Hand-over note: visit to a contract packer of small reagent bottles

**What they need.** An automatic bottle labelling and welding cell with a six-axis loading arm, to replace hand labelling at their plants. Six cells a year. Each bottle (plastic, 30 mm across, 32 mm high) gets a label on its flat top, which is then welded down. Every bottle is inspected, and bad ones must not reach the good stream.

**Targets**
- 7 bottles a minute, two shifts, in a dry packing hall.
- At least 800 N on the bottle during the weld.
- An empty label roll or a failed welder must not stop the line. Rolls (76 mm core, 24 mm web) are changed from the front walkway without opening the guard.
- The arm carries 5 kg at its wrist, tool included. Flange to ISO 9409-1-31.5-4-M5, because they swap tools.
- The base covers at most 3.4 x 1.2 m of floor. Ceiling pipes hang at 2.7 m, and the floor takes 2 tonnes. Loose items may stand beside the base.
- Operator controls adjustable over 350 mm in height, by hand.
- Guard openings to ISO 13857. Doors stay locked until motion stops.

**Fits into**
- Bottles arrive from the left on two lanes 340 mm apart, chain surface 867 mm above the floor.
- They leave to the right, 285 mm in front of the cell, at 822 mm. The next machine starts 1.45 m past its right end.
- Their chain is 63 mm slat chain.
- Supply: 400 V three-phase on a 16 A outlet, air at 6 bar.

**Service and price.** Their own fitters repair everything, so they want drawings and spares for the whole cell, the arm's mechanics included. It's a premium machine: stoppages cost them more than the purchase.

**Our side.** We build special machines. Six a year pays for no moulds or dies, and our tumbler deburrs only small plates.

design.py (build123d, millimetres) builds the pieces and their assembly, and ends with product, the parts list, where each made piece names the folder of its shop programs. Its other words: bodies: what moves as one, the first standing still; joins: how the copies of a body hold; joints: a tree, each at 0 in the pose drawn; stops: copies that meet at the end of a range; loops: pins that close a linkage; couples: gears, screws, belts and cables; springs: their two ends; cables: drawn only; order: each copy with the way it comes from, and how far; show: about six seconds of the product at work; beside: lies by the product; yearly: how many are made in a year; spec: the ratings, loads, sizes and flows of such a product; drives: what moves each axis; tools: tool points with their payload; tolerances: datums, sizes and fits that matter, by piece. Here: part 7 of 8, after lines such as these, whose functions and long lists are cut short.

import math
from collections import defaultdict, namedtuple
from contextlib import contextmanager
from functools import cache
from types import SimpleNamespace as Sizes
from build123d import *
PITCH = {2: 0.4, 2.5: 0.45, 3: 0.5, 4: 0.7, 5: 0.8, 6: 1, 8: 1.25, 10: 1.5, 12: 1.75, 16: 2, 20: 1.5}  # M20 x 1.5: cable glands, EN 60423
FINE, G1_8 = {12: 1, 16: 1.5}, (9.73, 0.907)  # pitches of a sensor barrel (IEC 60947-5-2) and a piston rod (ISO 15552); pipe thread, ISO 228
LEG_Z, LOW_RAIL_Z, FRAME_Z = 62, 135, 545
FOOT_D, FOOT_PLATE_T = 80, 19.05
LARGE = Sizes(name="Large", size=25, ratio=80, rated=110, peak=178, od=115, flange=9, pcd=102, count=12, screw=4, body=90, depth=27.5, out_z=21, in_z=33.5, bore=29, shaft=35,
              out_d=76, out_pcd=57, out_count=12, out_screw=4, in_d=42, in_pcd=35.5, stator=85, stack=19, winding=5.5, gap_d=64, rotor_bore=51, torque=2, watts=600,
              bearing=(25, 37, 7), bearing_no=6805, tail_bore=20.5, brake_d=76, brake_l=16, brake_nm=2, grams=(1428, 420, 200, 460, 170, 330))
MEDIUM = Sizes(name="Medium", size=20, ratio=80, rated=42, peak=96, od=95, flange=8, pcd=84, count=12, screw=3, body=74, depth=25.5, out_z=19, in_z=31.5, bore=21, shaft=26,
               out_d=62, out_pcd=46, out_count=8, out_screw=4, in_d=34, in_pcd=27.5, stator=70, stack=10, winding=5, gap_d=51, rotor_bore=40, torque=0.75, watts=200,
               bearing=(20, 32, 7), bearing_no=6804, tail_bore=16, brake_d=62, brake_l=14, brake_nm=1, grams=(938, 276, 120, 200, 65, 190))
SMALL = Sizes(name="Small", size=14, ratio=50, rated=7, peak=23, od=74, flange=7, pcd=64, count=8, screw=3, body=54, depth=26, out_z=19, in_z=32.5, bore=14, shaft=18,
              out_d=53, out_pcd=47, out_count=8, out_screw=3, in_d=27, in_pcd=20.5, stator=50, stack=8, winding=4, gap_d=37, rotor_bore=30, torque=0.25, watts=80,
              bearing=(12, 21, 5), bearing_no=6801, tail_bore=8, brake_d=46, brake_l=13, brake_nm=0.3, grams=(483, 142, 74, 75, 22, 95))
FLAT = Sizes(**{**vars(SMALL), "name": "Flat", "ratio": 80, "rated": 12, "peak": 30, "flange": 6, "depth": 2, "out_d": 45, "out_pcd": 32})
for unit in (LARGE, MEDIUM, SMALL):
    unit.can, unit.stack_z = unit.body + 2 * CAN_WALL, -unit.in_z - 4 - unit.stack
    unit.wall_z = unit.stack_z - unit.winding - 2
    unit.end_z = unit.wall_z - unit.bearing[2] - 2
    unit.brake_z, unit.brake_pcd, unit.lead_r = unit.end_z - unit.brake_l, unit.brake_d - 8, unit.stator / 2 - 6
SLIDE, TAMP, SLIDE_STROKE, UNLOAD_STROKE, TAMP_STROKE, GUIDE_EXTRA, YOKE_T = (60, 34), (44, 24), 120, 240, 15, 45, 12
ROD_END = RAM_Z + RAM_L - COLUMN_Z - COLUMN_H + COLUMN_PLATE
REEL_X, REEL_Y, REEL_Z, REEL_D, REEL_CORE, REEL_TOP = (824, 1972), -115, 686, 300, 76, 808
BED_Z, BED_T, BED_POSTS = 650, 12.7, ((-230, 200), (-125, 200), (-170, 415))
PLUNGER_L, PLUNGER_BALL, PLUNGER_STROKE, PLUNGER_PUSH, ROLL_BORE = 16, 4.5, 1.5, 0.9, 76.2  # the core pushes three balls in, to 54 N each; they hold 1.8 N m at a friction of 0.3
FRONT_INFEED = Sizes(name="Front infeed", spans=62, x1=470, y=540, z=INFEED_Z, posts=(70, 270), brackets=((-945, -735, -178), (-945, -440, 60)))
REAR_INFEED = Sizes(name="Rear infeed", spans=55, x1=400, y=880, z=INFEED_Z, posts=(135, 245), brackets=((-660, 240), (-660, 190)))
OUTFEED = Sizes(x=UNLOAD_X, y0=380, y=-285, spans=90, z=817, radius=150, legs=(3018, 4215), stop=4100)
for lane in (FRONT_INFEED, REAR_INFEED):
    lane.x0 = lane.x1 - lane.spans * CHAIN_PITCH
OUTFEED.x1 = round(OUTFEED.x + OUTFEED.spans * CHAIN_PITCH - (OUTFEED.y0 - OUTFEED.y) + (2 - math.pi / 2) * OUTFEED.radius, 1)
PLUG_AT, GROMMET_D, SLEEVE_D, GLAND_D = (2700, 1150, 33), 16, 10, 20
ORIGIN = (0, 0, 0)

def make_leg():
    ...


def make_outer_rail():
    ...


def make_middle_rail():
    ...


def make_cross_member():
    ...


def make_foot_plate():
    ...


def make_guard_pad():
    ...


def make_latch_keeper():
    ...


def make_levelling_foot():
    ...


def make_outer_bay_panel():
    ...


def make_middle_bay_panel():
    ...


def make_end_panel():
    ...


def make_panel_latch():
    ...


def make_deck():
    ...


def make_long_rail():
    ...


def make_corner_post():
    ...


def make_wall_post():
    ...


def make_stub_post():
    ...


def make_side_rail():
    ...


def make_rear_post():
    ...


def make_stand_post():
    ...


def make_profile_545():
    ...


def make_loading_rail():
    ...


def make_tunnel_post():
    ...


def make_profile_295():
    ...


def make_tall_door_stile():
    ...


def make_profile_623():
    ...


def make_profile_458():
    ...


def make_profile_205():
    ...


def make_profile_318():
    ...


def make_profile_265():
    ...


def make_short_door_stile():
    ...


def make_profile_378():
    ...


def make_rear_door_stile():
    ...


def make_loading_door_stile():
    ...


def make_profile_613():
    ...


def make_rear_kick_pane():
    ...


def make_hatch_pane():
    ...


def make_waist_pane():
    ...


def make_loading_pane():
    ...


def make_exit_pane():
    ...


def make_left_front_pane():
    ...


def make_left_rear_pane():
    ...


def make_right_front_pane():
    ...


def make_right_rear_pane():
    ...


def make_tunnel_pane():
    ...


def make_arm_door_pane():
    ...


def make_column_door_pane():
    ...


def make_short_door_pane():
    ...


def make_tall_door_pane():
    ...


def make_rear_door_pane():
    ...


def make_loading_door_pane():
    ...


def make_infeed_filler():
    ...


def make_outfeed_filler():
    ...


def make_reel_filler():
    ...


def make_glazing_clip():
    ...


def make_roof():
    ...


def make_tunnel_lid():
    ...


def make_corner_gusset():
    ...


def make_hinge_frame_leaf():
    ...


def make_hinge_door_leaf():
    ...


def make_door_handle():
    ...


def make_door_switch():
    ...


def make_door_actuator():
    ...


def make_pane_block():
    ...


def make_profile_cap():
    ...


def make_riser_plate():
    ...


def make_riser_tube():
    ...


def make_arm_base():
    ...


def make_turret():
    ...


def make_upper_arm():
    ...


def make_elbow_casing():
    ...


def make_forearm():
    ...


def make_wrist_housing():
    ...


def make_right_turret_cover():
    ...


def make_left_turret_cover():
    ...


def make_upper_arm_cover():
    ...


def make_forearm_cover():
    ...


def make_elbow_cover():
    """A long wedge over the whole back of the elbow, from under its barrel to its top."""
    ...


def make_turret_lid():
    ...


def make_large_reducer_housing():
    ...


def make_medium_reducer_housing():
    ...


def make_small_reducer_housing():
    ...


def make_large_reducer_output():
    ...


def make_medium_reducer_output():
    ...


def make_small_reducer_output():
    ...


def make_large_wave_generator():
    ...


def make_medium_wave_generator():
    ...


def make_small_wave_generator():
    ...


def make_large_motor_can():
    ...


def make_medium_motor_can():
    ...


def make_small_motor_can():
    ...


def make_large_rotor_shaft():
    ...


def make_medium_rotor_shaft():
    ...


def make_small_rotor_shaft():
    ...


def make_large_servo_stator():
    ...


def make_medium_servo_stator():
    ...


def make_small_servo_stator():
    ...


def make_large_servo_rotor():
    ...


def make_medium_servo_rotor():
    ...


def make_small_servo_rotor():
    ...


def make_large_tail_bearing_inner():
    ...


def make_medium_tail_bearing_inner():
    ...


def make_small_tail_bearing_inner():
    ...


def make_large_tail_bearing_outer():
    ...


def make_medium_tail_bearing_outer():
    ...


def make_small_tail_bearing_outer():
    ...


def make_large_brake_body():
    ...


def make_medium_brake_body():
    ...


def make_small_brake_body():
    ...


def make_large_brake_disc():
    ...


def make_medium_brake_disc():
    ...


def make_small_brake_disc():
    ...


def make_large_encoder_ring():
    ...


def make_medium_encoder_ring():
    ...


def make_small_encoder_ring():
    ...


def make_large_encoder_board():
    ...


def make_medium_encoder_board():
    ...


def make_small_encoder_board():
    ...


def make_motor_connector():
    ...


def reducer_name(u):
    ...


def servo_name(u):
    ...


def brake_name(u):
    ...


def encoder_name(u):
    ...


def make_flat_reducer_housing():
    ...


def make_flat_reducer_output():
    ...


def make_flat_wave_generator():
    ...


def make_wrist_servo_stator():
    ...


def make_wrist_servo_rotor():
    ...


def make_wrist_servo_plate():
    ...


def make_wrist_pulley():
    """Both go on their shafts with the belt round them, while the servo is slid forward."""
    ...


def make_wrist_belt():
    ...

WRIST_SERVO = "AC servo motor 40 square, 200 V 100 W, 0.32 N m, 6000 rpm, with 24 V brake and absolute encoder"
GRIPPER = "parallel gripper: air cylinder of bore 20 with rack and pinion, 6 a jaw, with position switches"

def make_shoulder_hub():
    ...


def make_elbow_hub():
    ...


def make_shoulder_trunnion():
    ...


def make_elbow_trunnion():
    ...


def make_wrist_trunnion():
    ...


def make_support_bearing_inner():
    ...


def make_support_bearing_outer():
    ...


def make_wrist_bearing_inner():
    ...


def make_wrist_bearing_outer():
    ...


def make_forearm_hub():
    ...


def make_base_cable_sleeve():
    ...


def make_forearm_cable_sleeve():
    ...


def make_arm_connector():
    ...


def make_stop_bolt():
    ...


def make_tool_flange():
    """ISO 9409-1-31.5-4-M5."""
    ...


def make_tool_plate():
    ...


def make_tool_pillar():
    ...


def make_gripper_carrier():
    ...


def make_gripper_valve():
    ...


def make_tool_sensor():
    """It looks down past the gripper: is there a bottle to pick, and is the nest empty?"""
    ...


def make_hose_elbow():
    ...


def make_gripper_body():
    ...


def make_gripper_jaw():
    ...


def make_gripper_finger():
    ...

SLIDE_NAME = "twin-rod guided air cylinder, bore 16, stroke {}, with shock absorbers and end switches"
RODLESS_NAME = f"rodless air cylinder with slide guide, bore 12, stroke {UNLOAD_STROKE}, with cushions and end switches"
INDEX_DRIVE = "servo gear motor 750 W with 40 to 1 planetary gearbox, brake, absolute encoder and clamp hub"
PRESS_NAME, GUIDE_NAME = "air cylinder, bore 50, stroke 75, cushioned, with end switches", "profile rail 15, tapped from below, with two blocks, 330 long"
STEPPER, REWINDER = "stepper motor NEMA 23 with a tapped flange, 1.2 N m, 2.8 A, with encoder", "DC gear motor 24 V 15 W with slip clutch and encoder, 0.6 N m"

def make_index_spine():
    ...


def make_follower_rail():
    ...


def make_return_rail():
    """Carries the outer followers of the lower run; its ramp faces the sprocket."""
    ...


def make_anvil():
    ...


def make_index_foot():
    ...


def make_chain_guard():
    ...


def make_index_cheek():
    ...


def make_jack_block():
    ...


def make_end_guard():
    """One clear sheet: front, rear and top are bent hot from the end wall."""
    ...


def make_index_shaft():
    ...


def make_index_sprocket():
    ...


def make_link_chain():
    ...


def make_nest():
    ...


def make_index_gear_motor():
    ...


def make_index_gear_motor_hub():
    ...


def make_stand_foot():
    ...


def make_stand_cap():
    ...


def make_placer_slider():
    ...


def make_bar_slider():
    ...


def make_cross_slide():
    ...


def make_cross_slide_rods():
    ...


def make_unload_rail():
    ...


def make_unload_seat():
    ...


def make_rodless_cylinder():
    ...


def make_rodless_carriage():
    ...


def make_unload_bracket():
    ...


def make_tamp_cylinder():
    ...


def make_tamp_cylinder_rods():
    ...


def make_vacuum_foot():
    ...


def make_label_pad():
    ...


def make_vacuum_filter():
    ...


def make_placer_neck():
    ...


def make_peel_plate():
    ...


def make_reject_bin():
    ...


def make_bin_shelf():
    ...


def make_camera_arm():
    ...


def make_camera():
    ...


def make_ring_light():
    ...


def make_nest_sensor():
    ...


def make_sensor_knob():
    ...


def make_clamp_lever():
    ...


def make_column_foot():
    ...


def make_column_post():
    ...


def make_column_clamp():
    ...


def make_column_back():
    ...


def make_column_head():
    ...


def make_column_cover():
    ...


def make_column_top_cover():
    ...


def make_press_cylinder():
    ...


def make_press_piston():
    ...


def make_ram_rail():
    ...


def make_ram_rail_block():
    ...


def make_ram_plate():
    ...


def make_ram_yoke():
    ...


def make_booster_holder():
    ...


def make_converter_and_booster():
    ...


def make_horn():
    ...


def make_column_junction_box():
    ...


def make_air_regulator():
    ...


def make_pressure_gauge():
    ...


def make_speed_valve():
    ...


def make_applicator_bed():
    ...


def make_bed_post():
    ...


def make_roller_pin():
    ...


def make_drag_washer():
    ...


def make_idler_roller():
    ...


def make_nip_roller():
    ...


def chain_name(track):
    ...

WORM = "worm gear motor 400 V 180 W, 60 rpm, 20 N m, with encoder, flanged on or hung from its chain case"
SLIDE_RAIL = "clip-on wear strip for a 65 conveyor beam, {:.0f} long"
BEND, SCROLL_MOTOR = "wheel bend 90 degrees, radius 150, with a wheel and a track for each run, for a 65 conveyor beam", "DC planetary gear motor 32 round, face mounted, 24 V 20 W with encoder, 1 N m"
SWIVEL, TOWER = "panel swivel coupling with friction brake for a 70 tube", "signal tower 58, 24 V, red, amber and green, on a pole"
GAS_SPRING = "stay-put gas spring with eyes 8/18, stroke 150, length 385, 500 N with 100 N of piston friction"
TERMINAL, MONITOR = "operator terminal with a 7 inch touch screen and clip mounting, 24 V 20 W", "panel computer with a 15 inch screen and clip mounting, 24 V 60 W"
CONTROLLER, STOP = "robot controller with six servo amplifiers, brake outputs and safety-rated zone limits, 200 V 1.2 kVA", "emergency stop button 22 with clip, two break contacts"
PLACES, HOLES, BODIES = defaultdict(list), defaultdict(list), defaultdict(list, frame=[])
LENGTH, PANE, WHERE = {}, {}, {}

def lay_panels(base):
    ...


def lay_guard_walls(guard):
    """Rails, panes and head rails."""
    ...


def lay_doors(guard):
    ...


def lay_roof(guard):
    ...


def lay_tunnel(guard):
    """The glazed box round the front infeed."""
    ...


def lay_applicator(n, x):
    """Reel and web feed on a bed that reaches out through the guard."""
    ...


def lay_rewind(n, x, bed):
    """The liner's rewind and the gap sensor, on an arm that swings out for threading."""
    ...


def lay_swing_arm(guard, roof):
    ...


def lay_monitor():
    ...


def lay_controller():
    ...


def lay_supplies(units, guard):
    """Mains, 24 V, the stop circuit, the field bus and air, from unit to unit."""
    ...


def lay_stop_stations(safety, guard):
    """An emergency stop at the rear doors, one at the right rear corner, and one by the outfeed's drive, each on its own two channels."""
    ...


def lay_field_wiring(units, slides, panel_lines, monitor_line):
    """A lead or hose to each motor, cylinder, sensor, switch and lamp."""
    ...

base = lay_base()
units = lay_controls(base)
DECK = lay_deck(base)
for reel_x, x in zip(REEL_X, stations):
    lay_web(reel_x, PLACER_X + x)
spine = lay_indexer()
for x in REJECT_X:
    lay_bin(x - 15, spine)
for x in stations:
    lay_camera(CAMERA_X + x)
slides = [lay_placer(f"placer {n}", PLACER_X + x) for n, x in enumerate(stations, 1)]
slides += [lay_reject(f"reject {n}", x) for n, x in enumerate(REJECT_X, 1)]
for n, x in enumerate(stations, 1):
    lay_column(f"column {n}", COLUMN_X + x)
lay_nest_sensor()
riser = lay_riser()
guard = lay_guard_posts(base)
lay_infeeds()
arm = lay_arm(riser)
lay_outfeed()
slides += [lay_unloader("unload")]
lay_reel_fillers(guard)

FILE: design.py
beds = [lay_applicator(n, x) for n, x in enumerate(REEL_X, 1)]
lay_guard_walls(guard)
lay_tunnel(guard)
lay_doors(guard)
for n, (x, bed) in enumerate(zip(REEL_X, beds), 1):
    lay_rewind(n, x, bed)
panel_lines = lay_swing_arm(guard, lay_roof(guard))
star_foot, monitor_line = lay_monitor()
lay_supplies(units, guard)
lay_stop_stations(units["Safety controller"][0], guard)
lay_field_wiring(units, slides, panel_lines, monitor_line)
lay_panels(base)
rack_foot = lay_controller()


# ==================== Product ====================
STEEL, STAINLESS, SHAFT_STEEL, SHEET_STEEL = "mild steel S235", "stainless steel 304", "steel C45", "steel DC01"
ALU, EXTRUDED, SHEET_ALU, CAST_ALU, ACETAL = "aluminium 6061-T6", "aluminium 6063-T6", "aluminium 5052-H32", "aluminium A356", "acetal (POM)"
GREY, DARK, BLACK, WHITE, YELLOW, RED = "#7d8184 paint", "#2c373c paint", "#16181a paint", "#f1f0ec paint", "#ffd70f paint", "#e2311c plastic"
SATIN, SLATE, BRUSHED = "#d8d4d0 anodised aluminium", "#39434a anodised aluminium", "brushed stainless steel"


def made(folder, material, finish, **more):
    return {"folder": folder, "material": material, "finish": finish, **more}


def bought(name, material=None, finish=None, grams=None, **more):
    return {"bought": name, **{k: v for k, v in (("material", material), ("finish", finish), ("grams", grams)) if v}, **more}


def stud(d, start, end, pitch=0):
    return [{"male": True, "d": d, "pitch": pitch or PITCH[d], "from": list(start), "to": list(end)}]


def copies(piece, shape):
    return [place * shape for place in PLACES[piece]]


PIECES = {
    "Leg": made("leg", STEEL, GREY),
    "Outer rail": made("outer_rail", STEEL, GREY),
    "Middle rail": made("middle_rail", STEEL, GREY),
    "Cross member": made("cross_member", STEEL, GREY),
    "Foot plate": made("foot_plate", STEEL, GREY),
    "Guard pad": made("guard_pad", STEEL, GREY),
    "Latch keeper": made("latch_keeper", STEEL, GREY),
    "Levelling foot": bought("levelling foot M16, 80 pad, with lock nut", STEEL, "#b9b08a zinc steel", 520, threads=stud(16, (0, 0, LEG_Z - FOOT_PLATE_T), (0, 0, 110))),
    "Outer bay panel": made("outer_bay_panel", STAINLESS, "#cfcab4 " + BRUSHED),
    "Middle bay panel": made("middle_bay_panel", STAINLESS, "#cfcab4 " + BRUSHED),
    "End panel": made("end_panel", STAINLESS, "#cfcab4 " + BRUSHED),
    "Panel latch": bought("quarter-turn panel clip with T-stud and spring, grip 19", "zinc", "chrome", 35),
    "Deck": made("deck", STEEL, DARK),
    "Long rail": made("long_rail", EXTRUDED, SATIN),
    "Corner post": made("corner_post", EXTRUDED, SATIN),
    "Wall post": made("wall_post", EXTRUDED, SATIN),
    "Stub post": made("stub_post", EXTRUDED, SLATE),
    "Side rail": made("side_rail", EXTRUDED, SATIN),
    "Rear post": made("rear_post", EXTRUDED, SATIN),
    "Stand post": made("stand_post", EXTRUDED, SLATE),
    "Profile 545": made("profile_545", EXTRUDED, SATIN),
    "Loading rail": made("loading_rail", EXTRUDED, SATIN),
    "Tunnel post": made("tunnel_post", EXTRUDED, SATIN),
    "Profile 295": made("profile_295", EXTRUDED, SATIN),
    "Tall door stile": made("tall_door_stile", EXTRUDED, SATIN),
    "Profile 623": made("profile_623", EXTRUDED, SATIN),
    "Profile 458": made("profile_458", EXTRUDED, SATIN),
    "Profile 205": made("profile_205", EXTRUDED, SATIN),
    "Profile 318": made("profile_318", EXTRUDED, SATIN),
    "Profile 265": made("profile_265", EXTRUDED, SATIN),
    "Short door stile": made("short_door_stile", EXTRUDED, SATIN),
    "Profile 378": made("profile_378", EXTRUDED, SATIN),
    "Rear door stile": made("rear_door_stile", EXTRUDED, SATIN),
    "Loading door stile": made("loading_door_stile", EXTRUDED, SATIN),
    "Profile 613": made("profile_613", EXTRUDED, SATIN),
    "Rear kick pane": made("rear_kick_pane", "PC", "clear"),
    "Hatch pane": made("hatch_pane", "PC", "clear"),
    "Waist pane": made("waist_pane", "PC", "clear"),
    "Loading pane": made("loading_pane", "PC", "clear"),
    "Exit pane": made("exit_pane", "PC", "clear"),
    "Left front pane": made("left_front_pane", "PC", "clear"),
    "Left rear pane": made("left_rear_pane", "PC", "clear"),
    "Right front pane": made("right_front_pane", "PC", "clear"),
    "Right rear pane": made("right_rear_pane", "PC", "clear"),
    "Tunnel pane": made("tunnel_pane", "PC", "clear"),
    "Arm door pane": made("arm_door_pane", "PC", "clear"),
    "Column door pane": made("column_door_pane", "PC", "clear"),
    "Short door pane": made("short_door_pane", "PC", "clear"),
    "Tall door pane": made("tall_door_pane", "PC", "clear"),
    "Rear door pane": made("rear_door_pane", "PC", "clear"),
    "Loading door pane": made("loading_door_pane", "PC", "clear"),
    "Infeed filler": made("infeed_filler", "PC", "clear"),
    "Outfeed filler": made("outfeed_filler", "PC", "clear"),
    "Reel filler": made("reel_filler", "PC", "clear"),
    "Glazing clip": bought("glazing clip for slot 8 and a 6 pane, 300 long", "rubber EPDM", "grey rubber"),
    "Roof": made("roof", SHEET_ALU, "#565a5c paint"),
    "Tunnel lid": made("tunnel_lid", "PC", "clear"),
    "Corner gusset": bought("die-cast corner bracket 40 x 40 for slot profile", "aluminium A380", SATIN, 35),
    "Hinge frame leaf": bought("aluminium profile hinge 100 x 64 with a stop at 90 degrees", ALU, SATIN, 70),
    "Hinge door leaf": bought("aluminium profile hinge 100 x 64 with a stop at 90 degrees", ALU, SATIN, 50),
    "Door handle": bought("bridge handle 150, polyamide", "PA6-GF30", "#2c3a3f plastic", 70),
    "Door switch": bought("guard locking switch in a metal case that is the door stop, coded, spring-locked and released by 24 V, holds 2500 N, two channels", "zinc", BLACK, 560),
    "Door actuator": bought("coded tongue for the guard locking switch", STAINLESS, "bright steel", 50),
    "Pane block": bought("pane mounting block for slot profile", "PA6-GF30", "black plastic", 25),
    "Profile cap": bought("end cap 40 x 40 with a ribbed peg", "PA6", "black plastic", 5),
    "Riser plate": made("riser_plate", STEEL, "#a7aaa8 paint"),
    "Riser tube": made("riser_tube", STEEL, "#a7aaa8 paint"),
    "Arm base": made("arm_base", CAST_ALU, "#2b2f31 paint"),
    "Turret": made("turret", CAST_ALU, YELLOW),
    "Upper arm": made("upper_arm", CAST_ALU, YELLOW),
    "Elbow casing": made("elbow_casing", CAST_ALU, YELLOW),
    "Forearm": made("forearm", CAST_ALU, YELLOW),
    "Wrist housing": made("wrist_housing", CAST_ALU, YELLOW),
    "Right turret cover": made("right_turret_cover", "PA12", YELLOW),
    "Left turret cover": made("left_turret_cover", "PA12", YELLOW),
    "Upper arm cover": made("upper_arm_cover", "PA12", YELLOW),
    "Forearm cover": made("forearm_cover", "PA12", YELLOW),
    "Elbow cover": made("elbow_cover", "PA12", YELLOW),
    "Turret lid": made("turret_lid", SHEET_ALU, YELLOW),
    "Large reducer housing": bought(reducer_name(LARGE), "alloy steel", "grey steel", LARGE.grams[0]),
    "Medium reducer housing": bought(reducer_name(MEDIUM), "alloy steel", "grey steel", MEDIUM.grams[0]),
    "Small reducer housing": bought(reducer_name(SMALL), "alloy steel", "grey steel", SMALL.grams[0]),
    "Large reducer output": bought(reducer_name(LARGE), "bearing steel", "bright steel", LARGE.grams[1]),
    "Medium reducer output": bought(reducer_name(MEDIUM), "bearing steel", "bright steel", MEDIUM.grams[1]),
    "Small reducer output": bought(reducer_name(SMALL), "bearing steel", "bright steel", SMALL.grams[1]),
    "Large wave generator": bought(reducer_name(LARGE), "alloy steel", "bright steel", LARGE.grams[2]),
    "Medium wave generator": bought(reducer_name(MEDIUM), "alloy steel", "bright steel", MEDIUM.grams[2]),
    "Small wave generator": bought(reducer_name(SMALL), "alloy steel", "bright steel", SMALL.grams[2]),
    "Large motor can": made("large_motor_can", ALU, "black anodised aluminium"),
    "Medium motor can": made("medium_motor_can", ALU, "black anodised aluminium"),
    "Small motor can": made("small_motor_can", ALU, "black anodised aluminium"),
    "Large rotor shaft": made("large_rotor_shaft", SHAFT_STEEL, "blackened steel"),
    "Medium rotor shaft": made("medium_rotor_shaft", SHAFT_STEEL, "blackened steel"),
    "Small rotor shaft": made("small_rotor_shaft", SHAFT_STEEL, "blackened steel"),
    "Large servo stator": bought(servo_name(LARGE), "electrical steel M270-35A", "copper", LARGE.grams[3]),
    "Medium servo stator": bought(servo_name(MEDIUM), "electrical steel M270-35A", "copper", MEDIUM.grams[3]),
    "Small servo stator": bought(servo_name(SMALL), "electrical steel M270-35A", "copper", SMALL.grams[3]),
    "Large servo rotor": bought(servo_name(LARGE), STEEL, "nickel", LARGE.grams[4]),
    "Medium servo rotor": bought(servo_name(MEDIUM), STEEL, "nickel", MEDIUM.grams[4]),
    "Small servo rotor": bought(servo_name(SMALL), STEEL, "nickel", SMALL.grams[4]),
    "Large tail bearing inner": bought(f"BEARING {LARGE.bearing_no}"),
    "Medium tail bearing inner": bought(f"BEARING {MEDIUM.bearing_no}"),
    "Small tail bearing inner": bought(f"BEARING {SMALL.bearing_no}"),
    "Large tail bearing outer": bought(f"BEARING {LARGE.bearing_no}"),
    "Medium tail bearing outer": bought(f"BEARING {MEDIUM.bearing_no}"),
    "Small tail bearing outer": bought(f"BEARING {SMALL.bearing_no}"),
    "Large brake body": bought(brake_name(LARGE), STEEL, "zinc steel", LARGE.grams[5]),
    "Medium brake body": bought(brake_name(MEDIUM), STEEL, "zinc steel", MEDIUM.grams[5]),
    "Small brake body": bought(brake_name(SMALL), STEEL, "zinc steel", SMALL.grams[5]),
    "Large brake disc": bought(brake_name(LARGE), STEEL, "black steel", LARGE.grams[5] // 10),
    "Medium brake disc": bought(brake_name(MEDIUM), STEEL, "black steel", MEDIUM.grams[5] // 10),
    "Small brake disc": bought(brake_name(SMALL), STEEL, "black steel", SMALL.grams[5] // 10),
    "Large encoder ring": bought(encoder_name(LARGE), STEEL, "black steel", 10),
    "Medium encoder ring": bought(encoder_name(MEDIUM), STEEL, "black steel", 10),
    "Small encoder ring": bought(encoder_name(SMALL), STEEL, "black steel", 10),
    "Large encoder board": bought(encoder_name(LARGE), "FR4", "green plastic", 12),
    "Medium encoder board": bought(encoder_name(MEDIUM), "FR4", "green plastic", 12),
    "Small encoder board": bought(encoder_name(SMALL), "FR4", "green plastic", 12),
    "Motor connector": bought("keyed hybrid connector on a bonded foot: three phases and earth 3.5 apart, a barrier, eight signal poles", "PA6 V0", "#e8862c plastic", 3),
    "Flat reducer housing": bought(reducer_name(FLAT), "alloy steel", "grey steel", 260),
    "Flat reducer output": bought(reducer_name(FLAT), "bearing steel", "bright steel", 142),
    "Flat wave generator": bought(reducer_name(FLAT), "alloy steel", "bright steel", 45),
    "Wrist servo stator": bought(WRIST_SERVO, ALU, BLACK, 520),
    "Wrist servo rotor": bought(WRIST_SERVO, STEEL, "bright steel", 130),
    "Wrist servo plate": made("wrist_servo_plate", ALU, SATIN),
    "Wrist pulley": bought("timing pulley GT2, 30 teeth, 6 mm belt, D bore 8", ALU, "aluminium", 7),
    "Wrist belt": bought("timing belt GT2, 6 wide, endless, 258 long", "rubber CR", "black rubber", 3),
    "Shoulder hub": made("shoulder_hub", ALU, SATIN),
    "Elbow hub": made("elbow_hub", ALU, SATIN),
    "Shoulder trunnion": made("shoulder_trunnion", ALU, SATIN),
    "Elbow trunnion": made("elbow_trunnion", ALU, SATIN),
    "Wrist trunnion": made("wrist_trunnion", ALU, SATIN),
    "Support bearing inner": bought("thin section bearing 70 x 90 x 10, radial, sealed, 12 kN", "bearing steel", "bright steel", 50),
    "Support bearing outer": bought("thin section bearing 70 x 90 x 10, radial, sealed, 12 kN", "bearing steel", "bright steel", 85),
    "Wrist bearing inner": bought("thin section bearing 40 x 52 x 7, radial, 3.4 kN", "bearing steel", "bright steel", 12),
    "Wrist bearing outer": bought("thin section bearing 40 x 52 x 7, radial, 3.4 kN", "bearing steel", "bright steel", 21),
    "Forearm hub": made("forearm_hub", ALU, SATIN),
    "Base cable sleeve": made("base_cable_sleeve", STAINLESS, BRUSHED),
    "Forearm cable sleeve": made("forearm_cable_sleeve", STAINLESS, BRUSHED),
    "Arm connector": bought("keyed flange socket, 48 poles and two air ports, with the encoders' backup cell", "zinc", "#3a3e40 paint", 160),
    "Stop bolt": bought("stop bolt M8 with a urethane sleeve 13.5 x 16", STEEL, "blackened steel", 14, threads=stud(8, ORIGIN, (0, 0, -8))),
    "Tool flange": made("tool_flange", SHAFT_STEEL, "blackened steel"),
    "Tool plate": made("tool_plate", ALU, SLATE),
    "Tool pillar": made("tool_pillar", ALU, "black anodised aluminium"),
    "Gripper carrier": made("gripper_carrier", ALU, SLATE),
    "Gripper valve": bought("5/2 solenoid valve M5, 24 V 1 W, with a sensor socket", ALU, "#3c4038 paint", 70),
    "Tool sensor": bought("laser distance sensor 24 V, 50 to 200", "PBT-GF30", "#3f5561 plastic", 45),
    "Hose elbow": bought("elbow coupling M10 for a 7 air and signal hose", "PA6", "#e8501e plastic", 12, threads=stud(10, ORIGIN, (0, 0, -8))),
    "Gripper body": bought(GRIPPER, ALU, "#39434a paint", 260),
    "Gripper jaw": bought(GRIPPER, STEEL, "bright steel", 25),
    "Gripper finger": made("gripper_finger", ALU, "black anodised aluminium"),
    "Index spine": made("index_spine", EXTRUDED, SATIN),
    "Follower rail": made("follower_rail", "hardened shaft steel", "blackened steel"),
    "Return rail": made("return_rail", ACETAL, "black plastic"),
    "Anvil": made("anvil", "tool steel O1", "blackened steel"),
    "Index foot": made("index_foot", ALU, SATIN),
    "Chain guard": made("chain_guard", EXTRUDED, SATIN),
    "Index cheek": made("index_cheek", ALU, SATIN),
    "Jack block": made("jack_block", ALU, SATIN),
    "End guard": made("end_guard", "acrylic", "clear"),
    "Index shaft": made("index_shaft", SHAFT_STEEL, "blackened steel"),
    "Index sprocket": made("index_sprocket", SHAFT_STEEL, "blackened steel"),
    "Link chain": bought("precision link chain, 88 aluminium links at 56 with cam followers, side shoes and nest dowels", ALU, "#23292c paint", 17000),
    "Nest": made("nest", ALU, "black anodised aluminium"),
    "Index gear motor": bought(INDEX_DRIVE, "cast iron", "#4a4f52 paint", 14000),
    "Index gear motor hub": bought(INDEX_DRIVE, STEEL, "bright steel", 1200),
    "Stand foot": made("stand_foot", ALU, SLATE),
    "Stand cap": made("stand_cap", ALU, SLATE),
    "Placer slider": made("placer_slider", ALU, SLATE),
    "Bar slider": made("bar_slider", ALU, SATIN),
    "Cross slide": bought(SLIDE_NAME.format(SLIDE_STROKE), ALU, SATIN, 620),
    "Cross slide rods": bought(SLIDE_NAME.format(SLIDE_STROKE), STEEL, "bright steel", 330),
    "Unload rail": made("unload_rail", ALU, WHITE),
    "Unload seat": made("unload_seat", ALU, SLATE),
    "Rodless cylinder": bought(RODLESS_NAME, ALU, "#39434a paint", 420),
    "Rodless carriage": bought(RODLESS_NAME, ALU, SATIN, 45),
    "Unload bracket": made("unload_bracket", ALU, SATIN),
    "Tamp cylinder": bought(SLIDE_NAME.format(TAMP_STROKE), ALU, "#39434a paint", 105),
    "Tamp cylinder rods": bought(SLIDE_NAME.format(TAMP_STROKE), STEEL, "bright steel", 70),
    "Vacuum foot": bought("resilient vacuum pad 26 with a hollow M5 stud", "rubber NBR", "black rubber", 9, threads=stud(5, ORIGIN, (0, 0, 7))),
    "Label pad": bought("flat label pad 26, sponge-faced, with seven suction holes and a hollow M5 stud", "rubber NBR", "black rubber", 10, threads=stud(5, ORIGIN, (0, 0, 7))),
    "Vacuum filter": bought("in-line vacuum filter with pressure indicator, 4 tube", "PBT-GF30", RED, 50),
    "Placer neck": made("placer_neck", ALU, "black anodised aluminium"),
    "Peel plate": made("peel_plate", STAINLESS, BRUSHED),
    "Reject bin": bought("open-front parts bin 190 x 128 x 125", "PP", RED, 260),
    "Bin shelf": made("bin_shelf", STAINLESS, BRUSHED),
    "Camera arm": made("camera_arm", ALU, SATIN),
    "Camera": bought("inspection camera, 24 V, Ethernet, with lens", ALU, DARK, 210),
    "Ring light": bought("LED ring light 24 V 5 W", ALU, SATIN, 140),
    "Nest sensor": bought("photoelectric nest sensor 24 V with background suppression, in a clamp block", "PA6-GF30", RED, 110),
    "Sensor knob": bought("hand wheel 72 with a handle and an M8 stud", "PA6-GF30", "black plastic", 70, threads=stud(8, (0, 0, -20), (0, 0, -46))),
    "Clamp lever": bought("clamping lever 65 with an M5 stud", "zinc", RED, 45, threads=stud(5, (0, 0, -4), (0, 0, -20))),
    "Column foot": made("column_foot", STEEL, DARK),
    "Column post": made("column_post", SHAFT_STEEL, "chrome"),
    "Column clamp": made("column_clamp", ALU, DARK),
    "Column back": made("column_back", ALU, DARK),
    "Column head": made("column_head", ALU, DARK),
    "Column cover": made("column_cover", SHEET_STEEL, DARK),
    "Column top cover": made("column_top_cover", SHEET_STEEL, DARK),
    "Press cylinder": bought(PRESS_NAME, ALU, SATIN, 1100),
    "Press piston": bought(PRESS_NAME, STEEL, "bright steel", 700, threads=stud(16, (0, 0, ROD_END), (0, 0, ROD_END - 18), FINE[16])),
    "Ram rail": bought(GUIDE_NAME, "bearing steel", "bright steel", 480),
    "Ram rail block": bought(GUIDE_NAME, "bearing steel", "bright steel", 170),
    "Ram plate": made("ram_plate", ALU, SATIN),
    "Ram yoke": made("ram_yoke", ALU, SATIN),
    "Booster holder": made("booster_holder", ALU, SATIN),
    "Converter and booster": bought("ultrasonic converter 30 kHz 1200 W with a 1.5 booster and its mounting ring", "titanium grade 2", "grey steel", 850, threads=stud(8, ORIGIN, (0, 0, -12))),
    "Horn": made("horn", "aluminium 7075-T6", SATIN),
    "Column junction box": bought("junction box for the press cylinder's end switches", "ABS", "#15191b plastic", 420),
    "Air regulator": bought("pressure regulator G1/8 with a knob, on an M8 stud", "zinc", BLACK, 190, threads=stud(8, ORIGIN, (0, 0, -12))),
    "Pressure gauge": bought("pressure gauge 56, 10 bar, bottom entry G1/8", STAINLESS, "#d9d5cf paint", 90, threads=stud(G1_8[0], ORIGIN, (0, 0, -8), G1_8[1])),
    "Speed valve": bought("one-way flow control valve M5 for 6 tube", "brass C360", BLACK, 18, threads=stud(5, ORIGIN, (0, 0, -6))),
    "Applicator bed": made("applicator_bed", ALU, SATIN),
    "Bed post": made("bed_post", ALU, SATIN),
    "Roller pin": bought("shoulder screw 12 x 90, M10, ISO 7379", STEEL, "blackened steel", 100, threads=stud(10, ORIGIN, (0, 0, -12))),
    "Drag washer": bought("felt drag washer 12.5 x 22 x 1", "felt", "white felt", 0.2),
    "Idler roller": made("idler_roller", ACETAL, "#e4e2dd plastic"),
    "Nip roller": bought("urethane nip roller 28 x 80 with a bushed bore 12", "rubber NBR", "#d8d5cc rubber", 54),
    "Pivot screw": bought("shoulder screw 12 x 20, M10, ISO 7379", STEEL, "blackened steel", 40, threads=stud(10, ORIGIN, (0, 0, -12))),
    "Nip arm": made("nip_arm", ALU, SATIN),
    "Nip spring": made("nip_spring", "spring steel", "bright steel"),
    "Nip spring block": made("nip_spring_block", ALU, SATIN),
    "Reel hub": made("reel_hub", ACETAL, "black plastic"),
    "Core plunger": bought("spring ball plunger M8 x 16, stroke 1.5, 38 to 65 N, with thread lock", STAINLESS, BRUSHED, 4, threads=stud(8, ORIGIN, (0, 0, -PLUNGER_L))),
    "Reel brake spring": made("reel_brake_spring", "spring steel", "bright steel"),
    "Reel disc": made("reel_disc", SHEET_ALU, "#b4b9b8 anodised aluminium"),
    "Label roll": bought("roll of labels on a 76.2 core, between card flanges", "card", "#e6d3a6 card", 330),
    "Feed roller": made("feed_roller", STAINLESS, BRUSHED),
    "Feed spindle housing": made("feed_spindle_housing", ALU, SATIN),
    "Feed stepper": bought(STEPPER, STEEL, BLACK, 620),
    "Feed stepper shaft": bought(STEPPER, STEEL, "bright steel", 18),
    "Stepper pulley": bought("timing pulley HTD 3M, 20 teeth, 9 mm belt, D bore 6.35", ALU, "aluminium", 9),
    "Feed pulley": bought("timing pulley HTD 3M, 40 teeth, 9 mm belt, D bore 10", ALU, "aluminium", 35),
    "Feed belt": bought("timing belt HTD 3M, 9 wide, endless, 243 long", "rubber CR", "black rubber", 6),
    "Drive hood": made("drive_hood", EXTRUDED, "#a9a8a4 anodised aluminium"),
    "Drive hood lid": made("drive_hood_lid", ALU, "#a9a8a4 anodised aluminium"),
    "Hood pillar": made("hood_pillar", ALU, SATIN),
    "Lead conduit": made("lead_conduit", STAINLESS, BRUSHED),
    "Turning block": made("turning_block", ALU, SLATE),
    "Turning bar": bought("polished stainless post 12 x 110 with an M8 stud", STAINLESS, "bright steel", 100, threads=stud(8, ORIGIN, (0, 0, -10))),
    "Roller bracket": made("roller_bracket", ALU, SLATE),
    "Vacuum valve block": bought("vacuum ejector with pressure switch and two 24 V solenoid valves", ALU, "#c9b892 paint", 210),
    "Reel sensor": bought("retro-reflective reel sensor M12 x 1, 24 V, with plug", "brass C360", "#f0842a plastic", 30, threads=stud(12, (0, 0, -BED_T), (0, 0, 18), FINE[12])),
    "Reel reflector": bought("self-adhesive reflector 20 x 20", "PC", "white plastic", 0.3),
    "Rewind arm": made("rewind_arm", ALU, SATIN),
    "Rewind wave washer": bought("wave spring 18 x 13 of nine turns with shim ends, free height 17, 110 N", "spring steel", "blackened steel", 3),
    "Rewind motor": bought(REWINDER, ALU, SATIN, 420),
    "Rewind motor shaft": bought(REWINDER, STEEL, "bright steel", 60),
    "Rewind hub": made("rewind_hub", ALU, SATIN),
    "Rewind disc": made("rewind_disc", SHEET_ALU, "#b4b9b8 anodised aluminium"),
    "Rewind mandrel": made("rewind_mandrel", ACETAL, "black plastic"),
    "Gap sensor post": made("gap_sensor_post", ALU, "black anodised aluminium"),
    "Gap sensor": bought("fibre-optic label gap sensor 24 V on an M8 stud", "ABS", "#2f6fb5 plastic", 90, threads=stud(8, ORIGIN, (0, 0, -12))),
    "Gap sensor bar": made("gap_sensor_bar", ALU, SATIN),
    "Gap fork": bought("fork head for the fibre-optic label gap sensor, throat 20", ALU, "black anodised aluminium", 9),
    "Air assist tube": bought("air assist tube 4 with three jets, on a block with a port for 4 tube", "brass C360", "nickel", 45),
    "Index bearing inner": bought("BEARING 6205"),
    "Index bearing outer": bought("BEARING 6205"),
    "Front infeed beam": made("front_infeed_beam", EXTRUDED, SATIN),
    "Rear infeed beam": made("rear_infeed_beam", EXTRUDED, SATIN),
    "Outfeed entry beam": made("outfeed_entry_beam", EXTRUDED, SATIN),
    "Outfeed beam": made("outfeed_beam", EXTRUDED, SATIN),
    "Long slide rail": bought(SLIDE_RAIL.format(LENGTH["Long slide rail"]), "HDPE", "#3a3d40 plastic"),
    "Short slide rail": bought(SLIDE_RAIL.format(LENGTH["Short slide rail"]), "HDPE", "#3a3d40 plastic"),
    "Long guide rail": made("long_guide_rail", EXTRUDED, SATIN),
    "Guide rail": made("guide_rail", EXTRUDED, SATIN),
    "Short guide rail": made("short_guide_rail", EXTRUDED, SATIN),
    "Guide bracket": bought("guide rail bracket with a spring clip for 16 x 6 rail", "aluminium A380", SATIN, 40),
    "Idler end plate": made("idler_end_plate", ALU, DARK),
    "Drive end plate": made("drive_end_plate", ALU, "#566360 paint"),
    "Hung drive plate": made("hung_drive_plate", ALU, "#465654 paint"),
    "Conveyor axle": made("conveyor_axle", STAINLESS, BRUSHED),
    "Conveyor idler": bought("idler wheel for a 63 slat chain, plain bore 20", ACETAL, "white plastic", 190),
    "Conveyor sprocket": bought("drive wheel for a 63 slat chain, pitch 25.4, 8 teeth, bore 20 with keyway", "PA6-GF30", "white plastic", 190),
    "Sprocket key": bought("parallel key DIN6885 A 6 x 6 x 32, steel C45", SHAFT_STEEL, "bright steel", 9),
    "Conveyor gear motor": bought(WORM, ALU, BLACK, 6500),
    "Conveyor motor shaft": bought(WORM, STEEL, "bright steel", 400),
    "Hung gear motor": bought(WORM, ALU, BLACK, 13000),
    "Front infeed chain": bought(chain_name(FRONT_INFEED), ACETAL, "white plastic", 2550),
    "Rear infeed chain": bought(chain_name(REAR_INFEED), ACETAL, "white plastic", 2250),
    "Outfeed chain": bought(chain_name(OUTFEED), ACETAL, "white plastic", 3600),
    "Bend frame": bought(BEND, ALU, SATIN, 1900),
    "Bend wheel": bought(BEND, "PA6", "#262f33 plastic", 700),
    "Infeed carrier": made("infeed_carrier", ALU, "#a5a59b anodised aluminium"),
    "Floor foot": bought("cast conveyor foot 190 square with ribs", "aluminium A380", "#b9b8b4 paint", 1300),
    "Pyramid foot": bought("closed cast pyramid foot 180 x 210", "aluminium A380", "#6f7676 paint", 950),
    "Leg bracket": made("leg_bracket", ALU, SATIN),
    "Outfeed switch box": bought("enclosed motor protection and repair switch 400 V 0.63 A, steel case with two glands", SHEET_STEEL, BLACK, 1500),
    "Drive stand tube": made("drive_stand_tube", STEEL, "#73766f paint"),
    "Feed screw": made("feed_screw", "PA12", "white plastic"),
    "Scroll guide": made("scroll_guide", ACETAL, "#c8262c plastic"),
    "Scroll beam": made("scroll_beam", ALU, SLATE),
    "Scroll bracket": made("scroll_bracket", ALU, SLATE),
    "Feed screw motor": bought(SCROLL_MOTOR, ALU, "#6c7678 paint", 320),
    "Feed screw motor shaft": bought(SCROLL_MOTOR, STEEL, "bright steel", 60),
    "Bottle stop": made("bottle_stop", ALU, "#e2311c anodised aluminium"),
    "Rear bottle stop": made("bottle_stop", ALU, SLATE),
    "Swing arm backing": made("swing_arm_backing", ALU, WHITE),
    "Swing arm bracket": made("swing_arm_bracket", ALU, WHITE),
    "Swing arm socket": made("swing_arm_socket", ALU, WHITE),
    "Swing arm bush": bought("flanged plain bush 50 x 54 x 30", "acetal (POM)", "#8f8f8a plastic", 18),
    "Swing arm knuckle": made("swing_arm_knuckle", ALU, WHITE),
    "Swing arm retainer": made("swing_arm_retainer", ALU, WHITE),
    "Boom upper side": made("boom_upper_side", ALU, WHITE),
    "Boom lower side": made("boom_lower_side", ALU, WHITE),
    "Boom top": made("boom_top", ALU, WHITE),
    "Boom bottom": made("boom_bottom", ALU, WHITE),
    "Boom ear": made("boom_ear", ALU, WHITE),
    "Boom bush": bought("plain bush 8 x 14 x 20", ACETAL, "#8f8f8a plastic", 3),
    "Boom buffer": bought("buffer sleeve 8 x 14 x 43.5, 90 Shore A", "rubber NBR", "black rubber", 6),
    "Gas spring tube": bought(GAS_SPRING, STEEL, BLACK, 150),
    "Gas spring rod": bought(GAS_SPRING, STEEL, "chrome", 85),
    "Drop tube": made("drop_tube", ALU, WHITE),
    "Tube cap": bought("ribbed tube plug 70", "LDPE", "#3b4443 plastic", 14),
    "Swivel spigot": bought(SWIVEL, ALU, WHITE, 190),
    "Swivel flange": bought(SWIVEL, ALU, WHITE, 280),
    "Panel shell": made("panel_shell", SHEET_STEEL, WHITE),
    "Panel side": made("panel_side", SHEET_STEEL, WHITE),
    "Panel back": made("panel_back", SHEET_STEEL, WHITE),
    "Panel grip": made("panel_grip", "aluminium 6061-T4", BLACK),
    "Grip flange": made("grip_flange", SHEET_STEEL, BLACK),
    "Terminal": bought(TERMINAL, "PC-ABS", "#dcdadd plastic", 1500),
    "Terminal screen": bought(TERMINAL, "glass", "#1f3540 plastic", 60),
    "Legend plate": bought("legend plate for a push button 22", "PA6", "black plastic", 3),
    "Reset button": bought("lit push button 22 with clip, blue, 24 V", "PC", "#58b8d8 plastic", 40),
    "Cycle stop button": bought("push button 22 with clip, red", "PC", RED, 40),
    "Start button": bought("lit push button 22 with clip, yellow, 24 V", "PC", "#ecd23c plastic", 40),
    "Mode button": bought("push button 22 with clip, black", "PC", "black plastic", 40),
    "Emergency stop collar": bought(STOP, "PA6", "#f3d016 plastic", 50),
    "Emergency stop button": bought("red mushroom head 40 for an emergency stop, with an M10 stud", "PA6", RED, 15, threads=stud(10, ORIGIN, (0, 0, -8))),
    "Tower pole": bought(TOWER, ALU, "#ecebe4 plastic", 180, threads=stud(12, ORIGIN, (0, 0, -15))),
    "Green lamp": bought(TOWER, "PC", "#3fb558 plastic", 60),
    "Amber lamp": bought(TOWER, "PC", "#f4641e plastic", 60),
    "Red lamp": bought(TOWER, "PC", "#b01f26 plastic", 60),
    "Star foot": bought("cast four-arm pedestal foot, 670 across", "cast iron", "#aab5b2 paint", 16000),
    "Star foot cap": bought("cast four-arm pedestal foot, 670 across", "rubber NBR", "#1e2a2e rubber", 150),
    "Pedestal column": made("pedestal_column", STEEL, "#aab5b2 paint"),
    "Pedestal cap": made("pedestal_cap", STEEL, "#aab5b2 paint"),
    "Monitor head": bought("pedestal head with a clamp knob", "aluminium A380", "#5d6260 paint", 1400),
    "Monitor shell": made("monitor_shell", STAINLESS, "#b3b5a8 " + BRUSHED),
    "Monitor floor": made("monitor_floor", STAINLESS, "#b3b5a8 " + BRUSHED),
    "Monitor top": made("monitor_top", STAINLESS, "#b3b5a8 " + BRUSHED),
    "Monitor back bar": made("monitor_back_bar", STAINLESS, BRUSHED),
    "Monitor back": made("monitor_back", STAINLESS, "#b3b5a8 " + BRUSHED),
    "Monitor": bought(MONITOR, ALU, "#46bdb4 plastic", 5200),
    "Monitor bezel": bought(MONITOR, STAINLESS, "#b3b5a8 " + BRUSHED, 400),
    "Monitor screen": bought(MONITOR, "glass", "#a9cdea plastic", 300),
    "Rack leg": made("rack_leg", STEEL, GREY),
    "Rack rail": made("rack_rail", STEEL, GREY),
    "Rack foot": bought("levelling foot 50 on a square tube plug", STEEL, "zinc steel", 110),
    "Controller transformer": bought("transformer unit 400 to 200 V, 1.5 kVA", STEEL, BLACK, 16000),
    "Controller cabinet": bought(CONTROLLER, SHEET_STEEL, "#dcdcc0 paint", 28000),
    "Controller switch panel": bought(CONTROLLER, SHEET_STEEL, BLACK, 600),
    "Controller isolator": bought(CONTROLLER, "PA6", "#f0cd3c plastic", 90),
    "Power plate": made("power_plate", SHEET_ALU, "aluminium"),
    "Logic plate": made("logic_plate", SHEET_ALU, "aluminium"),
    "Air plate": made("air_plate", SHEET_ALU, "aluminium"),
    "Mounting rail": bought("top-hat rail 35 x 7.5, EN 60715, 700 long", STEEL, "zinc steel", 230),
    "Isolator and breakers": bought("lockable isolator 400 V 25 A with six circuit breakers and earth terminals, rail clip", "PA6 V0", "#d5d5d0 plastic", 1900),
    "Safety contactor": bought("safety contactor 400 V 18 A, 24 V coil, rail clip", "PA6 V0", "#8d9296 plastic", 480),
    "Control supply": bought("power supply 24 V 20 A with eight outputs, each on an electronic fuse of 1 to 6 A, rail clip", ALU, "aluminium", 1900),
    "Conveyor inverter": bought("inverter 400 V 0.37 kW with safe torque off, rail clip", "PC-ABS V0", "#30363a plastic", 900),
    "Index amplifier": bought("servo amplifier 400 V 750 W with safe torque off and brake output, rail clip", "PC-ABS V0", "#30363a plastic", 1700),
    "Sequence controller": bought("programmable controller with 64 inputs, 48 outputs and a network switch, 24 V, rail clip", "PC-ABS V0", "#30363a plastic", 1800),
    "Safety controller": bought("safety controller, 20 two-channel inputs, 24 V, rail clip", "PC-ABS V0", "#e9c41a plastic", 450),
    "Feed driver": bought("stepper driver 24 V 4 A with two DC motor outputs and safe torque off, rail clip", "PC-ABS V0", "#30363a plastic", 300),
    "Weld generator": bought("ultrasonic generator 30 kHz 1200 W, 230 V", ALU, DARK, 5500),
    "Valve manifold": bought("valve manifold with 14 solenoid valves and three vacuum ejectors, 24 V", ALU, SATIN, 2300),
    "Air service unit": bought("filter, regulator and two-channel dump valve G1/2, 24 V", ALU, "#4c6a8c paint", 2100),
    "Board standoff": bought("hexagon standoff M3 x 10, male and female", "brass C360", "nickel", 2, threads=stud(3, ORIGIN, (0, 0, -5))),
    "Lamp driver board": made("lamp_driver_board", "FR4", "green plastic"),
    "Mains plug": bought("plug IEC 60309, 400 V 16 A, five poles, with a cable clamp", "PA6", RED, 220),
    "Main switch": bought("enclosed main switch 400 V 25 A, four poles, with a padlockable handle, IP65", "PC", "#d5d5d0 plastic", 480),
    "Stop station": bought("emergency stop switch in a wall box, two break contacts, for a screw-on head", "PC", "#f3d016 plastic", 170),
    "Cable grommet": bought("cable grommet for a 16 hole", "rubber EPDM", "black rubber", 1),
    "Lead sleeve": bought("flanged cable sleeve 10 x 19", "rubber EPDM", "grey rubber", 1),
    "Cable gland": bought("cable gland M20 x 1.5 with strain relief, for 6 to 14", "PA6", "grey plastic", 12, threads=stud(GLAND_D, ORIGIN, (0, 0, 9))),
    "Deck grommet": bought("cable entry for a 60 hole, with a raised rim and a split foam plug", "rubber EPDM", "black rubber", 26),
    "Nut M8": bought("ISO4032 M8"),
    "Hammer nut": bought("hammer nut M5 for slot 8", STEEL, "zinc steel", 4),
    "Dowel 5x16": bought("ISO2338 5x16"),
    "Dowel 8x20": bought("ISO2338 8x20"),
    "Dowel 8x60": bought("ISO2338 8x60"),
    "Button screw M5x12": bought("ISO7380 M5x12"),
    "Button screw M5x16": bought("ISO7380 M5x16"),
    "Button screw M5x25": bought("ISO7380 M5x25"),
    "Button screw M6x25": bought("ISO7380 M6x25"),
    "Button screw M6x45": bought("ISO7380 M6x45"),
    "Button screw M8x25": bought("ISO7380 M8x25"),
    "Button screw M8x45": bought("ISO7380 M8x45"),
    "Cap screw M3x8": bought("ISO4762 M3x8"),
    "Cap screw M3x12": bought("ISO4762 M3x12"),
    "Cap screw M3x20": bought("ISO4762 M3x20"),
    "Cap screw M3x30": bought("ISO4762 M3x30"),
    "Cap screw M4x16": bought("ISO4762 M4x16"),
    "Cap screw M4x20": bought("ISO4762 M4x20"),
    "Cap screw M8x30": bought("ISO4762 M8x30"),
    "Cap screw M8x100": bought("ISO4762 M8x100"),
    "Cap screw M10x30": bought("ISO4762 M10x30"),
    "Set screw M3x5": bought("ISO4026 M3x5"),
}


if __name__ == "__main__":
    assembly = Compound(children=[
        *copies("Leg", make_leg()),  # Leg
        *copies("Outer rail", make_outer_rail()),  # Outer rail
        *copies("Middle rail", make_middle_rail()),  # Middle rail
        *copies("Cross member", make_cross_member()),  # Cross member
        *copies("Foot plate", make_foot_plate()),  # Foot plate
        *copies("Guard pad", make_guard_pad()),  # Guard pad
        *copies("Latch keeper", make_latch_keeper()),  # Latch keeper
        *copies("Levelling foot", make_levelling_foot()),  # Levelling foot
        *copies("Outer bay panel", make_outer_bay_panel()),  # Outer bay panel
        *copies("Middle bay panel", make_middle_bay_panel()),  # Middle bay panel
        *copies("End panel", make_end_panel()),  # End panel
        *copies("Panel latch", make_panel_latch()),  # Panel latch
        *copies("Deck", make_deck()),  # Deck
        *copies("Long rail", make_long_rail()),  # Long rail
        *copies("Corner post", make_corner_post()),  # Corner post
        *copies("Wall post", make_wall_post()),  # Wall post
        *copies("Stub post", make_stub_post()),  # Stub post
        *copies("Side rail", make_side_rail()),  # Side rail
        *copies("Rear post", make_rear_post()),  # Rear post
        *copies("Stand post", make_stand_post()),  # Stand post
        *copies("Profile 545", make_profile_545()),  # Profile 545
        *copies("Loading rail", make_loading_rail()),  # Loading rail
        *copies("Tunnel post", make_tunnel_post()),  # Tunnel post
        *copies("Profile 295", make_profile_295()),  # Profile 295
        *copies("Tall door stile", make_tall_door_stile()),  # Tall door stile

        *copies("Profile 623", make_profile_623()),  # Profile 623
        *copies("Profile 458", make_profile_458()),  # Profile 458
        *copies("Profile 205", make_profile_205()),  # Profile 205
        *copies("Profile 318", make_profile_318()),  # Profile 318
        *copies("Profile 265", make_profile_265()),  # Profile 265
        *copies("Short door stile", make_short_door_stile()),  # Short door stile
        *copies("Profile 378", make_profile_378()),  # Profile 378
        *copies("Rear door stile", make_rear_door_stile()),  # Rear door stile
        *copies("Loading door stile", make_loading_door_stile()),  # Loading door stile
        *copies("Profile 613", make_profile_613()),  # Profile 613
        *copies("Rear kick pane", make_rear_kick_pane()),  # Rear kick pane
        *copies("Hatch pane", make_hatch_pane()),  # Hatch pane
        *copies("Waist pane", make_waist_pane()),  # Waist pane
        *copies("Loading pane", make_loading_pane()),  # Loading pane
        *copies("Exit pane", make_exit_pane()),  # Exit pane
        *copies("Left front pane", make_left_front_pane()),  # Left front pane
        *copies("Left rear pane", make_left_rear_pane()),  # Left rear pane
        *copies("Right front pane", make_right_front_pane()),  # Right front pane
        *copies("Right rear pane", make_right_rear_pane()),  # Right rear pane
        *copies("Tunnel pane", make_tunnel_pane()),  # Tunnel pane
        *copies("Arm door pane", make_arm_door_pane()),  # Arm door pane
        *copies("Column door pane", make_column_door_pane()),  # Column door pane
        *copies("Short door pane", make_short_door_pane()),  # Short door pane
        *copies("Tall door pane", make_tall_door_pane()),  # Tall door pane
        *copies("Rear door pane", make_rear_door_pane()),  # Rear door pane
        *copies("Loading door pane", make_loading_door_pane()),  # Loading door pane
        *copies("Infeed filler", make_infeed_filler()),  # Infeed filler
        *copies("Outfeed filler", make_outfeed_filler()),  # Outfeed filler
        *copies("Reel filler", make_reel_filler()),  # Reel filler
        *copies("Glazing clip", make_glazing_clip()),  # Glazing clip
        *copies("Roof", make_roof()),  # Roof
        *copies("Tunnel lid", make_tunnel_lid()),  # Tunnel lid
        *copies("Corner gusset", make_corner_gusset()),  # Corner gusset
        *copies("Hinge frame leaf", make_hinge_frame_leaf()),  # Hinge frame leaf
        *copies("Hinge door leaf", make_hinge_door_leaf()),  # Hinge door leaf
        *copies("Door handle", make_door_handle()),  # Door handle
        *copies("Door switch", make_door_switch()),  # Door switch
        *copies("Door actuator", make_door_actuator()),  # Door actuator
        *copies("Pane block", make_pane_block()),  # Pane block
        *copies("Profile cap", make_profile_cap()),  # Profile cap
        *copies("Riser plate", make_riser_plate()),  # Riser plate
        *copies("Riser tube", make_riser_tube()),  # Riser tube
        *copies("Arm base", make_arm_base()),  # Arm base
        *copies("Turret", make_turret()),  # Turret
        *copies("Upper arm", make_upper_arm()),  # Upper arm
        *copies("Elbow casing", make_elbow_casing()),  # Elbow casing
        *copies("Forearm", make_forearm()),  # Forearm
        *copies("Wrist housing", make_wrist_housing()),  # Wrist housing
        *copies("Right turret cover", make_right_turret_cover()),  # Right turret cover
        *copies("Left turret cover", make_left_turret_cover()),  # Left turret cover
        *copies("Upper arm cover", make_upper_arm_cover()),  # Upper arm cover
        *copies("Forearm cover", make_forearm_cover()),  # Forearm cover
        *copies("Elbow cover", make_elbow_cover()),  # Elbow cover
        *copies("Turret lid", make_turret_lid()),  # Turret lid
        *copies("Large reducer housing", make_large_reducer_housing()),  # Large reducer housing
        *copies("Medium reducer housing", make_medium_reducer_housing()),  # Medium reducer housing
        *copies("Small reducer housing", make_small_reducer_housing()),  # Small reducer housing
        *copies("Large reducer output", make_large_reducer_output()),  # Large reducer output
        *copies("Medium reducer output", make_medium_reducer_output()),  # Medium reducer output
        *copies("Small reducer output", make_small_reducer_output()),  # Small reducer output
        *copies("Large wave generator", make_large_wave_generator()),  # Large wave generator
        *copies("Medium wave generator", make_medium_wave_generator()),  # Medium wave generator
        *copies("Small wave generator", make_small_wave_generator()),  # Small wave generator
        *copies("Large motor can", make_large_motor_can()),  # Large motor can
        *copies("Medium motor can", make_medium_motor_can()),  # Medium motor can
        *copies("Small motor can", make_small_motor_can()),  # Small motor can
        *copies("Large rotor shaft", make_large_rotor_shaft()),  # Large rotor shaft
        *copies("Medium rotor shaft", make_medium_rotor_shaft()),  # Medium rotor shaft
        *copies("Small rotor shaft", make_small_rotor_shaft()),  # Small rotor shaft
        *copies("Large servo stator", make_large_servo_stator()),  # Large servo stator
        *copies("Medium servo stator", make_medium_servo_stator()),  # Medium servo stator
        *copies("Small servo stator", make_small_servo_stator()),  # Small servo stator
        *copies("Large servo rotor", make_large_servo_rotor()),  # Large servo rotor
        *copies("Medium servo rotor", make_medium_servo_rotor()),  # Medium servo rotor
        *copies("Small servo rotor", make_small_servo_rotor()),  # Small servo rotor
        *copies("Large tail bearing inner", make_large_tail_bearing_inner()),  # Large tail bearing inner
        *copies("Medium tail bearing inner", make_medium_tail_bearing_inner()),  # Medium tail bearing inner
        *copies("Small tail bearing inner", make_small_tail_bearing_inner()),  # Small tail bearing inner
        *copies("Large tail bearing outer", make_large_tail_bearing_outer()),  # Large tail bearing outer
        *copies("Medium tail bearing outer", make_medium_tail_bearing_outer()),  # Medium tail bearing outer
        *copies("Small tail bearing outer", make_small_tail_bearing_outer()),  # Small tail bearing outer
        *copies("Large brake body", make_large_brake_body()),  # Large brake body
        *copies("Medium brake body", make_medium_brake_body()),  # Medium brake body
        *copies("Small brake body", make_small_brake_body()),  # Small brake body
        *copies("Large brake disc", make_large_brake_disc()),  # Large brake disc
        *copies("Medium brake disc", make_medium_brake_disc()),  # Medium brake disc
        *copies("Small brake disc", make_small_brake_disc()),  # Small brake disc
        *copies("Large encoder ring", make_large_encoder_ring()),  # Large encoder ring
        *copies("Medium encoder ring", make_medium_encoder_ring()),  # Medium encoder ring
        *copies("Small encoder ring", make_small_encoder_ring()),  # Small encoder ring
        *copies("Large encoder board", make_large_encoder_board()),  # Large encoder board
        *copies("Medium encoder board", make_medium_encoder_board()),  # Medium encoder board
        *copies("Small encoder board", make_small_encoder_board()),  # Small encoder board
        *copies("Motor connector", make_motor_connector()),  # Motor connector
        *copies("Flat reducer housing", make_flat_reducer_housing()),  # Flat reducer housing
        *copies("Flat reducer output", make_flat_reducer_output()),  # Flat reducer output
        *copies("Flat wave generator", make_flat_wave_generator()),  # Flat wave generator
        *copies("Wrist servo stator", make_wrist_servo_stator()),  # Wrist servo stator
        *copies("Wrist servo rotor", make_wrist_servo_rotor()),  # Wrist servo rotor
        *copies("Wrist servo plate", make_wrist_servo_plate()),  # Wrist servo plate
        *copies("Wrist pulley", make_wrist_pulley()),  # Wrist pulley
        *copies("Wrist belt", make_wrist_belt()),  # Wrist belt
        *copies("Shoulder hub", make_shoulder_hub()),  # Shoulder hub
        *copies("Elbow hub", make_elbow_hub()),  # Elbow hub
        *copies("Shoulder trunnion", make_shoulder_trunnion()),  # Shoulder trunnion
        *copies("Elbow trunnion", make_elbow_trunnion()),  # Elbow trunnion
        *copies("Wrist trunnion", make_wrist_trunnion()),  # Wrist trunnion
        *copies("Support bearing inner", make_support_bearing_inner()),  # Support bearing inner
        *copies("Support bearing outer", make_support_bearing_outer()),  # Support bearing outer
        *copies("Wrist bearing inner", make_wrist_bearing_inner()),  # Wrist bearing inner
        *copies("Wrist bearing outer", make_wrist_bearing_outer()),  # Wrist bearing outer
        *copies("Forearm hub", make_forearm_hub()),  # Forearm hub
        *copies("Base cable sleeve", make_base_cable_sleeve()),  # Base cable sleeve
        *copies("Forearm cable sleeve", make_forearm_cable_sleeve()),  # Forearm cable sleeve
        *copies("Arm connector", make_arm_connector()),  # Arm connector
        *copies("Stop bolt", make_stop_bolt()),  # Stop bolt
        *copies("Tool flange", make_tool_flange()),  # Tool flange
        *copies("Tool plate", make_tool_plate()),  # Tool plate
        *copies("Tool pillar", make_tool_pillar()),  # Tool pillar
        *copies("Gripper carrier", make_gripper_carrier()),  # Gripper carrier
        *copies("Gripper valve", make_gripper_valve()),  # Gripper valve
        *copies("Tool sensor", make_tool_sensor()),  # Tool sensor
        *copies("Hose elbow", make_hose_elbow()),  # Hose elbow
        *copies("Gripper body", make_gripper_body()),  # Gripper body
        *copies("Gripper jaw", make_gripper_jaw()),  # Gripper jaw
        *copies("Gripper finger", make_gripper_finger()),  # Gripper finger
        *copies("Index spine", make_index_spine()),  # Index spine
        *copies("Follower rail", make_follower_rail()),  # Follower rail
        *copies("Return rail", make_return_rail()),  # Return rail
        *copies("Anvil", make_anvil()),  # Anvil
        *copies("Index foot", make_index_foot()),  # Index foot
        *copies("Chain guard", make_chain_guard()),  # Chain guard
        *copies("Index cheek", make_index_cheek()),  # Index cheek
        *copies("Jack block", make_jack_block()),  # Jack block
        *copies("End guard", make_end_guard()),  # End guard
        *copies("Index shaft", make_index_shaft()),  # Index shaft
        *copies("Index sprocket", make_index_sprocket()),  # Index sprocket
        *copies("Link chain", make_link_chain()),  # Link chain
        *copies("Nest", make_nest()),  # Nest
        *copies("Index gear motor", make_index_gear_motor()),  # Index gear motor
        *copies("Index gear motor hub", make_index_gear_motor_hub()),  # Index gear motor hub
        *copies("Stand foot", make_stand_foot()),  # Stand foot
        *copies("Stand cap", make_stand_cap()),  # Stand cap
        *copies("Placer slider", make_placer_slider()),  # Placer slider
        *copies("Bar slider", make_bar_slider()),  # Bar slider
        *copies("Cross slide", make_cross_slide()),  # Cross slide
        *copies("Cross slide rods", make_cross_slide_rods()),  # Cross slide rods
        *copies("Unload rail", make_unload_rail()),  # Unload rail
        *copies("Unload seat", make_unload_seat()),  # Unload seat
        *copies("Rodless cylinder", make_rodless_cylinder()),  # Rodless cylinder
        *copies("Rodless carriage", make_rodless_carriage()),  # Rodless carriage
        *copies("Unload bracket", make_unload_bracket()),  # Unload bracket
        *copies("Tamp cylinder", make_tamp_cylinder()),  # Tamp cylinder
        *copies("Tamp cylinder rods", make_tamp_cylinder_rods()),  # Tamp cylinder rods
        *copies("Vacuum foot", make_vacuum_foot()),  # Vacuum foot
        *copies("Label pad", make_label_pad()),  # Label pad
        *copies("Vacuum filter", make_vacuum_filter()),  # Vacuum filter
        *copies("Placer neck", make_placer_neck()),  # Placer neck
        *copies("Peel plate", make_peel_plate()),  # Peel plate
        *copies("Reject bin", make_reject_bin()),  # Reject bin
        *copies("Bin shelf", make_bin_shelf()),  # Bin shelf
        *copies("Camera arm", make_camera_arm()),  # Camera arm
        *copies("Camera", make_camera()),  # Camera
        *copies("Ring light", make_ring_light()),  # Ring light
        *copies("Nest sensor", make_nest_sensor()),  # Nest sensor
        *copies("Sensor knob", make_sensor_knob()),  # Sensor knob
        *copies("Clamp lever", make_clamp_lever()),  # Clamp lever
        *copies("Column foot", make_column_foot()),  # Column foot
        *copies("Column post", make_column_post()),  # Column post
        *copies("Column clamp", make_column_clamp()),  # Column clamp
        *copies("Column back", make_column_back()),  # Column back
        *copies("Column head", make_column_head()),  # Column head
        *copies("Column cover", make_column_cover()),  # Column cover
        *copies("Column top cover", make_column_top_cover()),  # Column top cover
        *copies("Press cylinder", make_press_cylinder()),  # Press cylinder
        *copies("Press piston", make_press_piston()),  # Press piston
        *copies("Ram rail", make_ram_rail()),  # Ram rail
        *copies("Ram rail block", make_ram_rail_block()),  # Ram rail block
        *copies("Ram plate", make_ram_plate()),  # Ram plate
        *copies("Ram yoke", make_ram_yoke()),  # Ram yoke
        *copies("Booster holder", make_booster_holder()),  # Booster holder
        *copies("Converter and booster", make_converter_and_booster()),  # Converter and booster
        *copies("Horn", make_horn()),  # Horn
        *copies("Column junction box", make_column_junction_box()),  # Column junction box
        *copies("Air regulator", make_air_regulator()),  # Air regulator
        *copies("Pressure gauge", make_pressure_gauge()),  # Pressure gauge
        *copies("Speed valve", make_speed_valve()),  # Speed valve
        *copies("Applicator bed", make_applicator_bed()),  # Applicator bed
        *copies("Bed post", make_bed_post()),  # Bed post
        *copies("Roller pin", make_roller_pin()),  # Roller pin
        *copies("Drag washer", make_drag_washer()),  # Drag washer
        *copies("Idler roller", make_idler_roller()),  # Idler roller
        *copies("Nip roller", make_nip_roller()),  # Nip roller
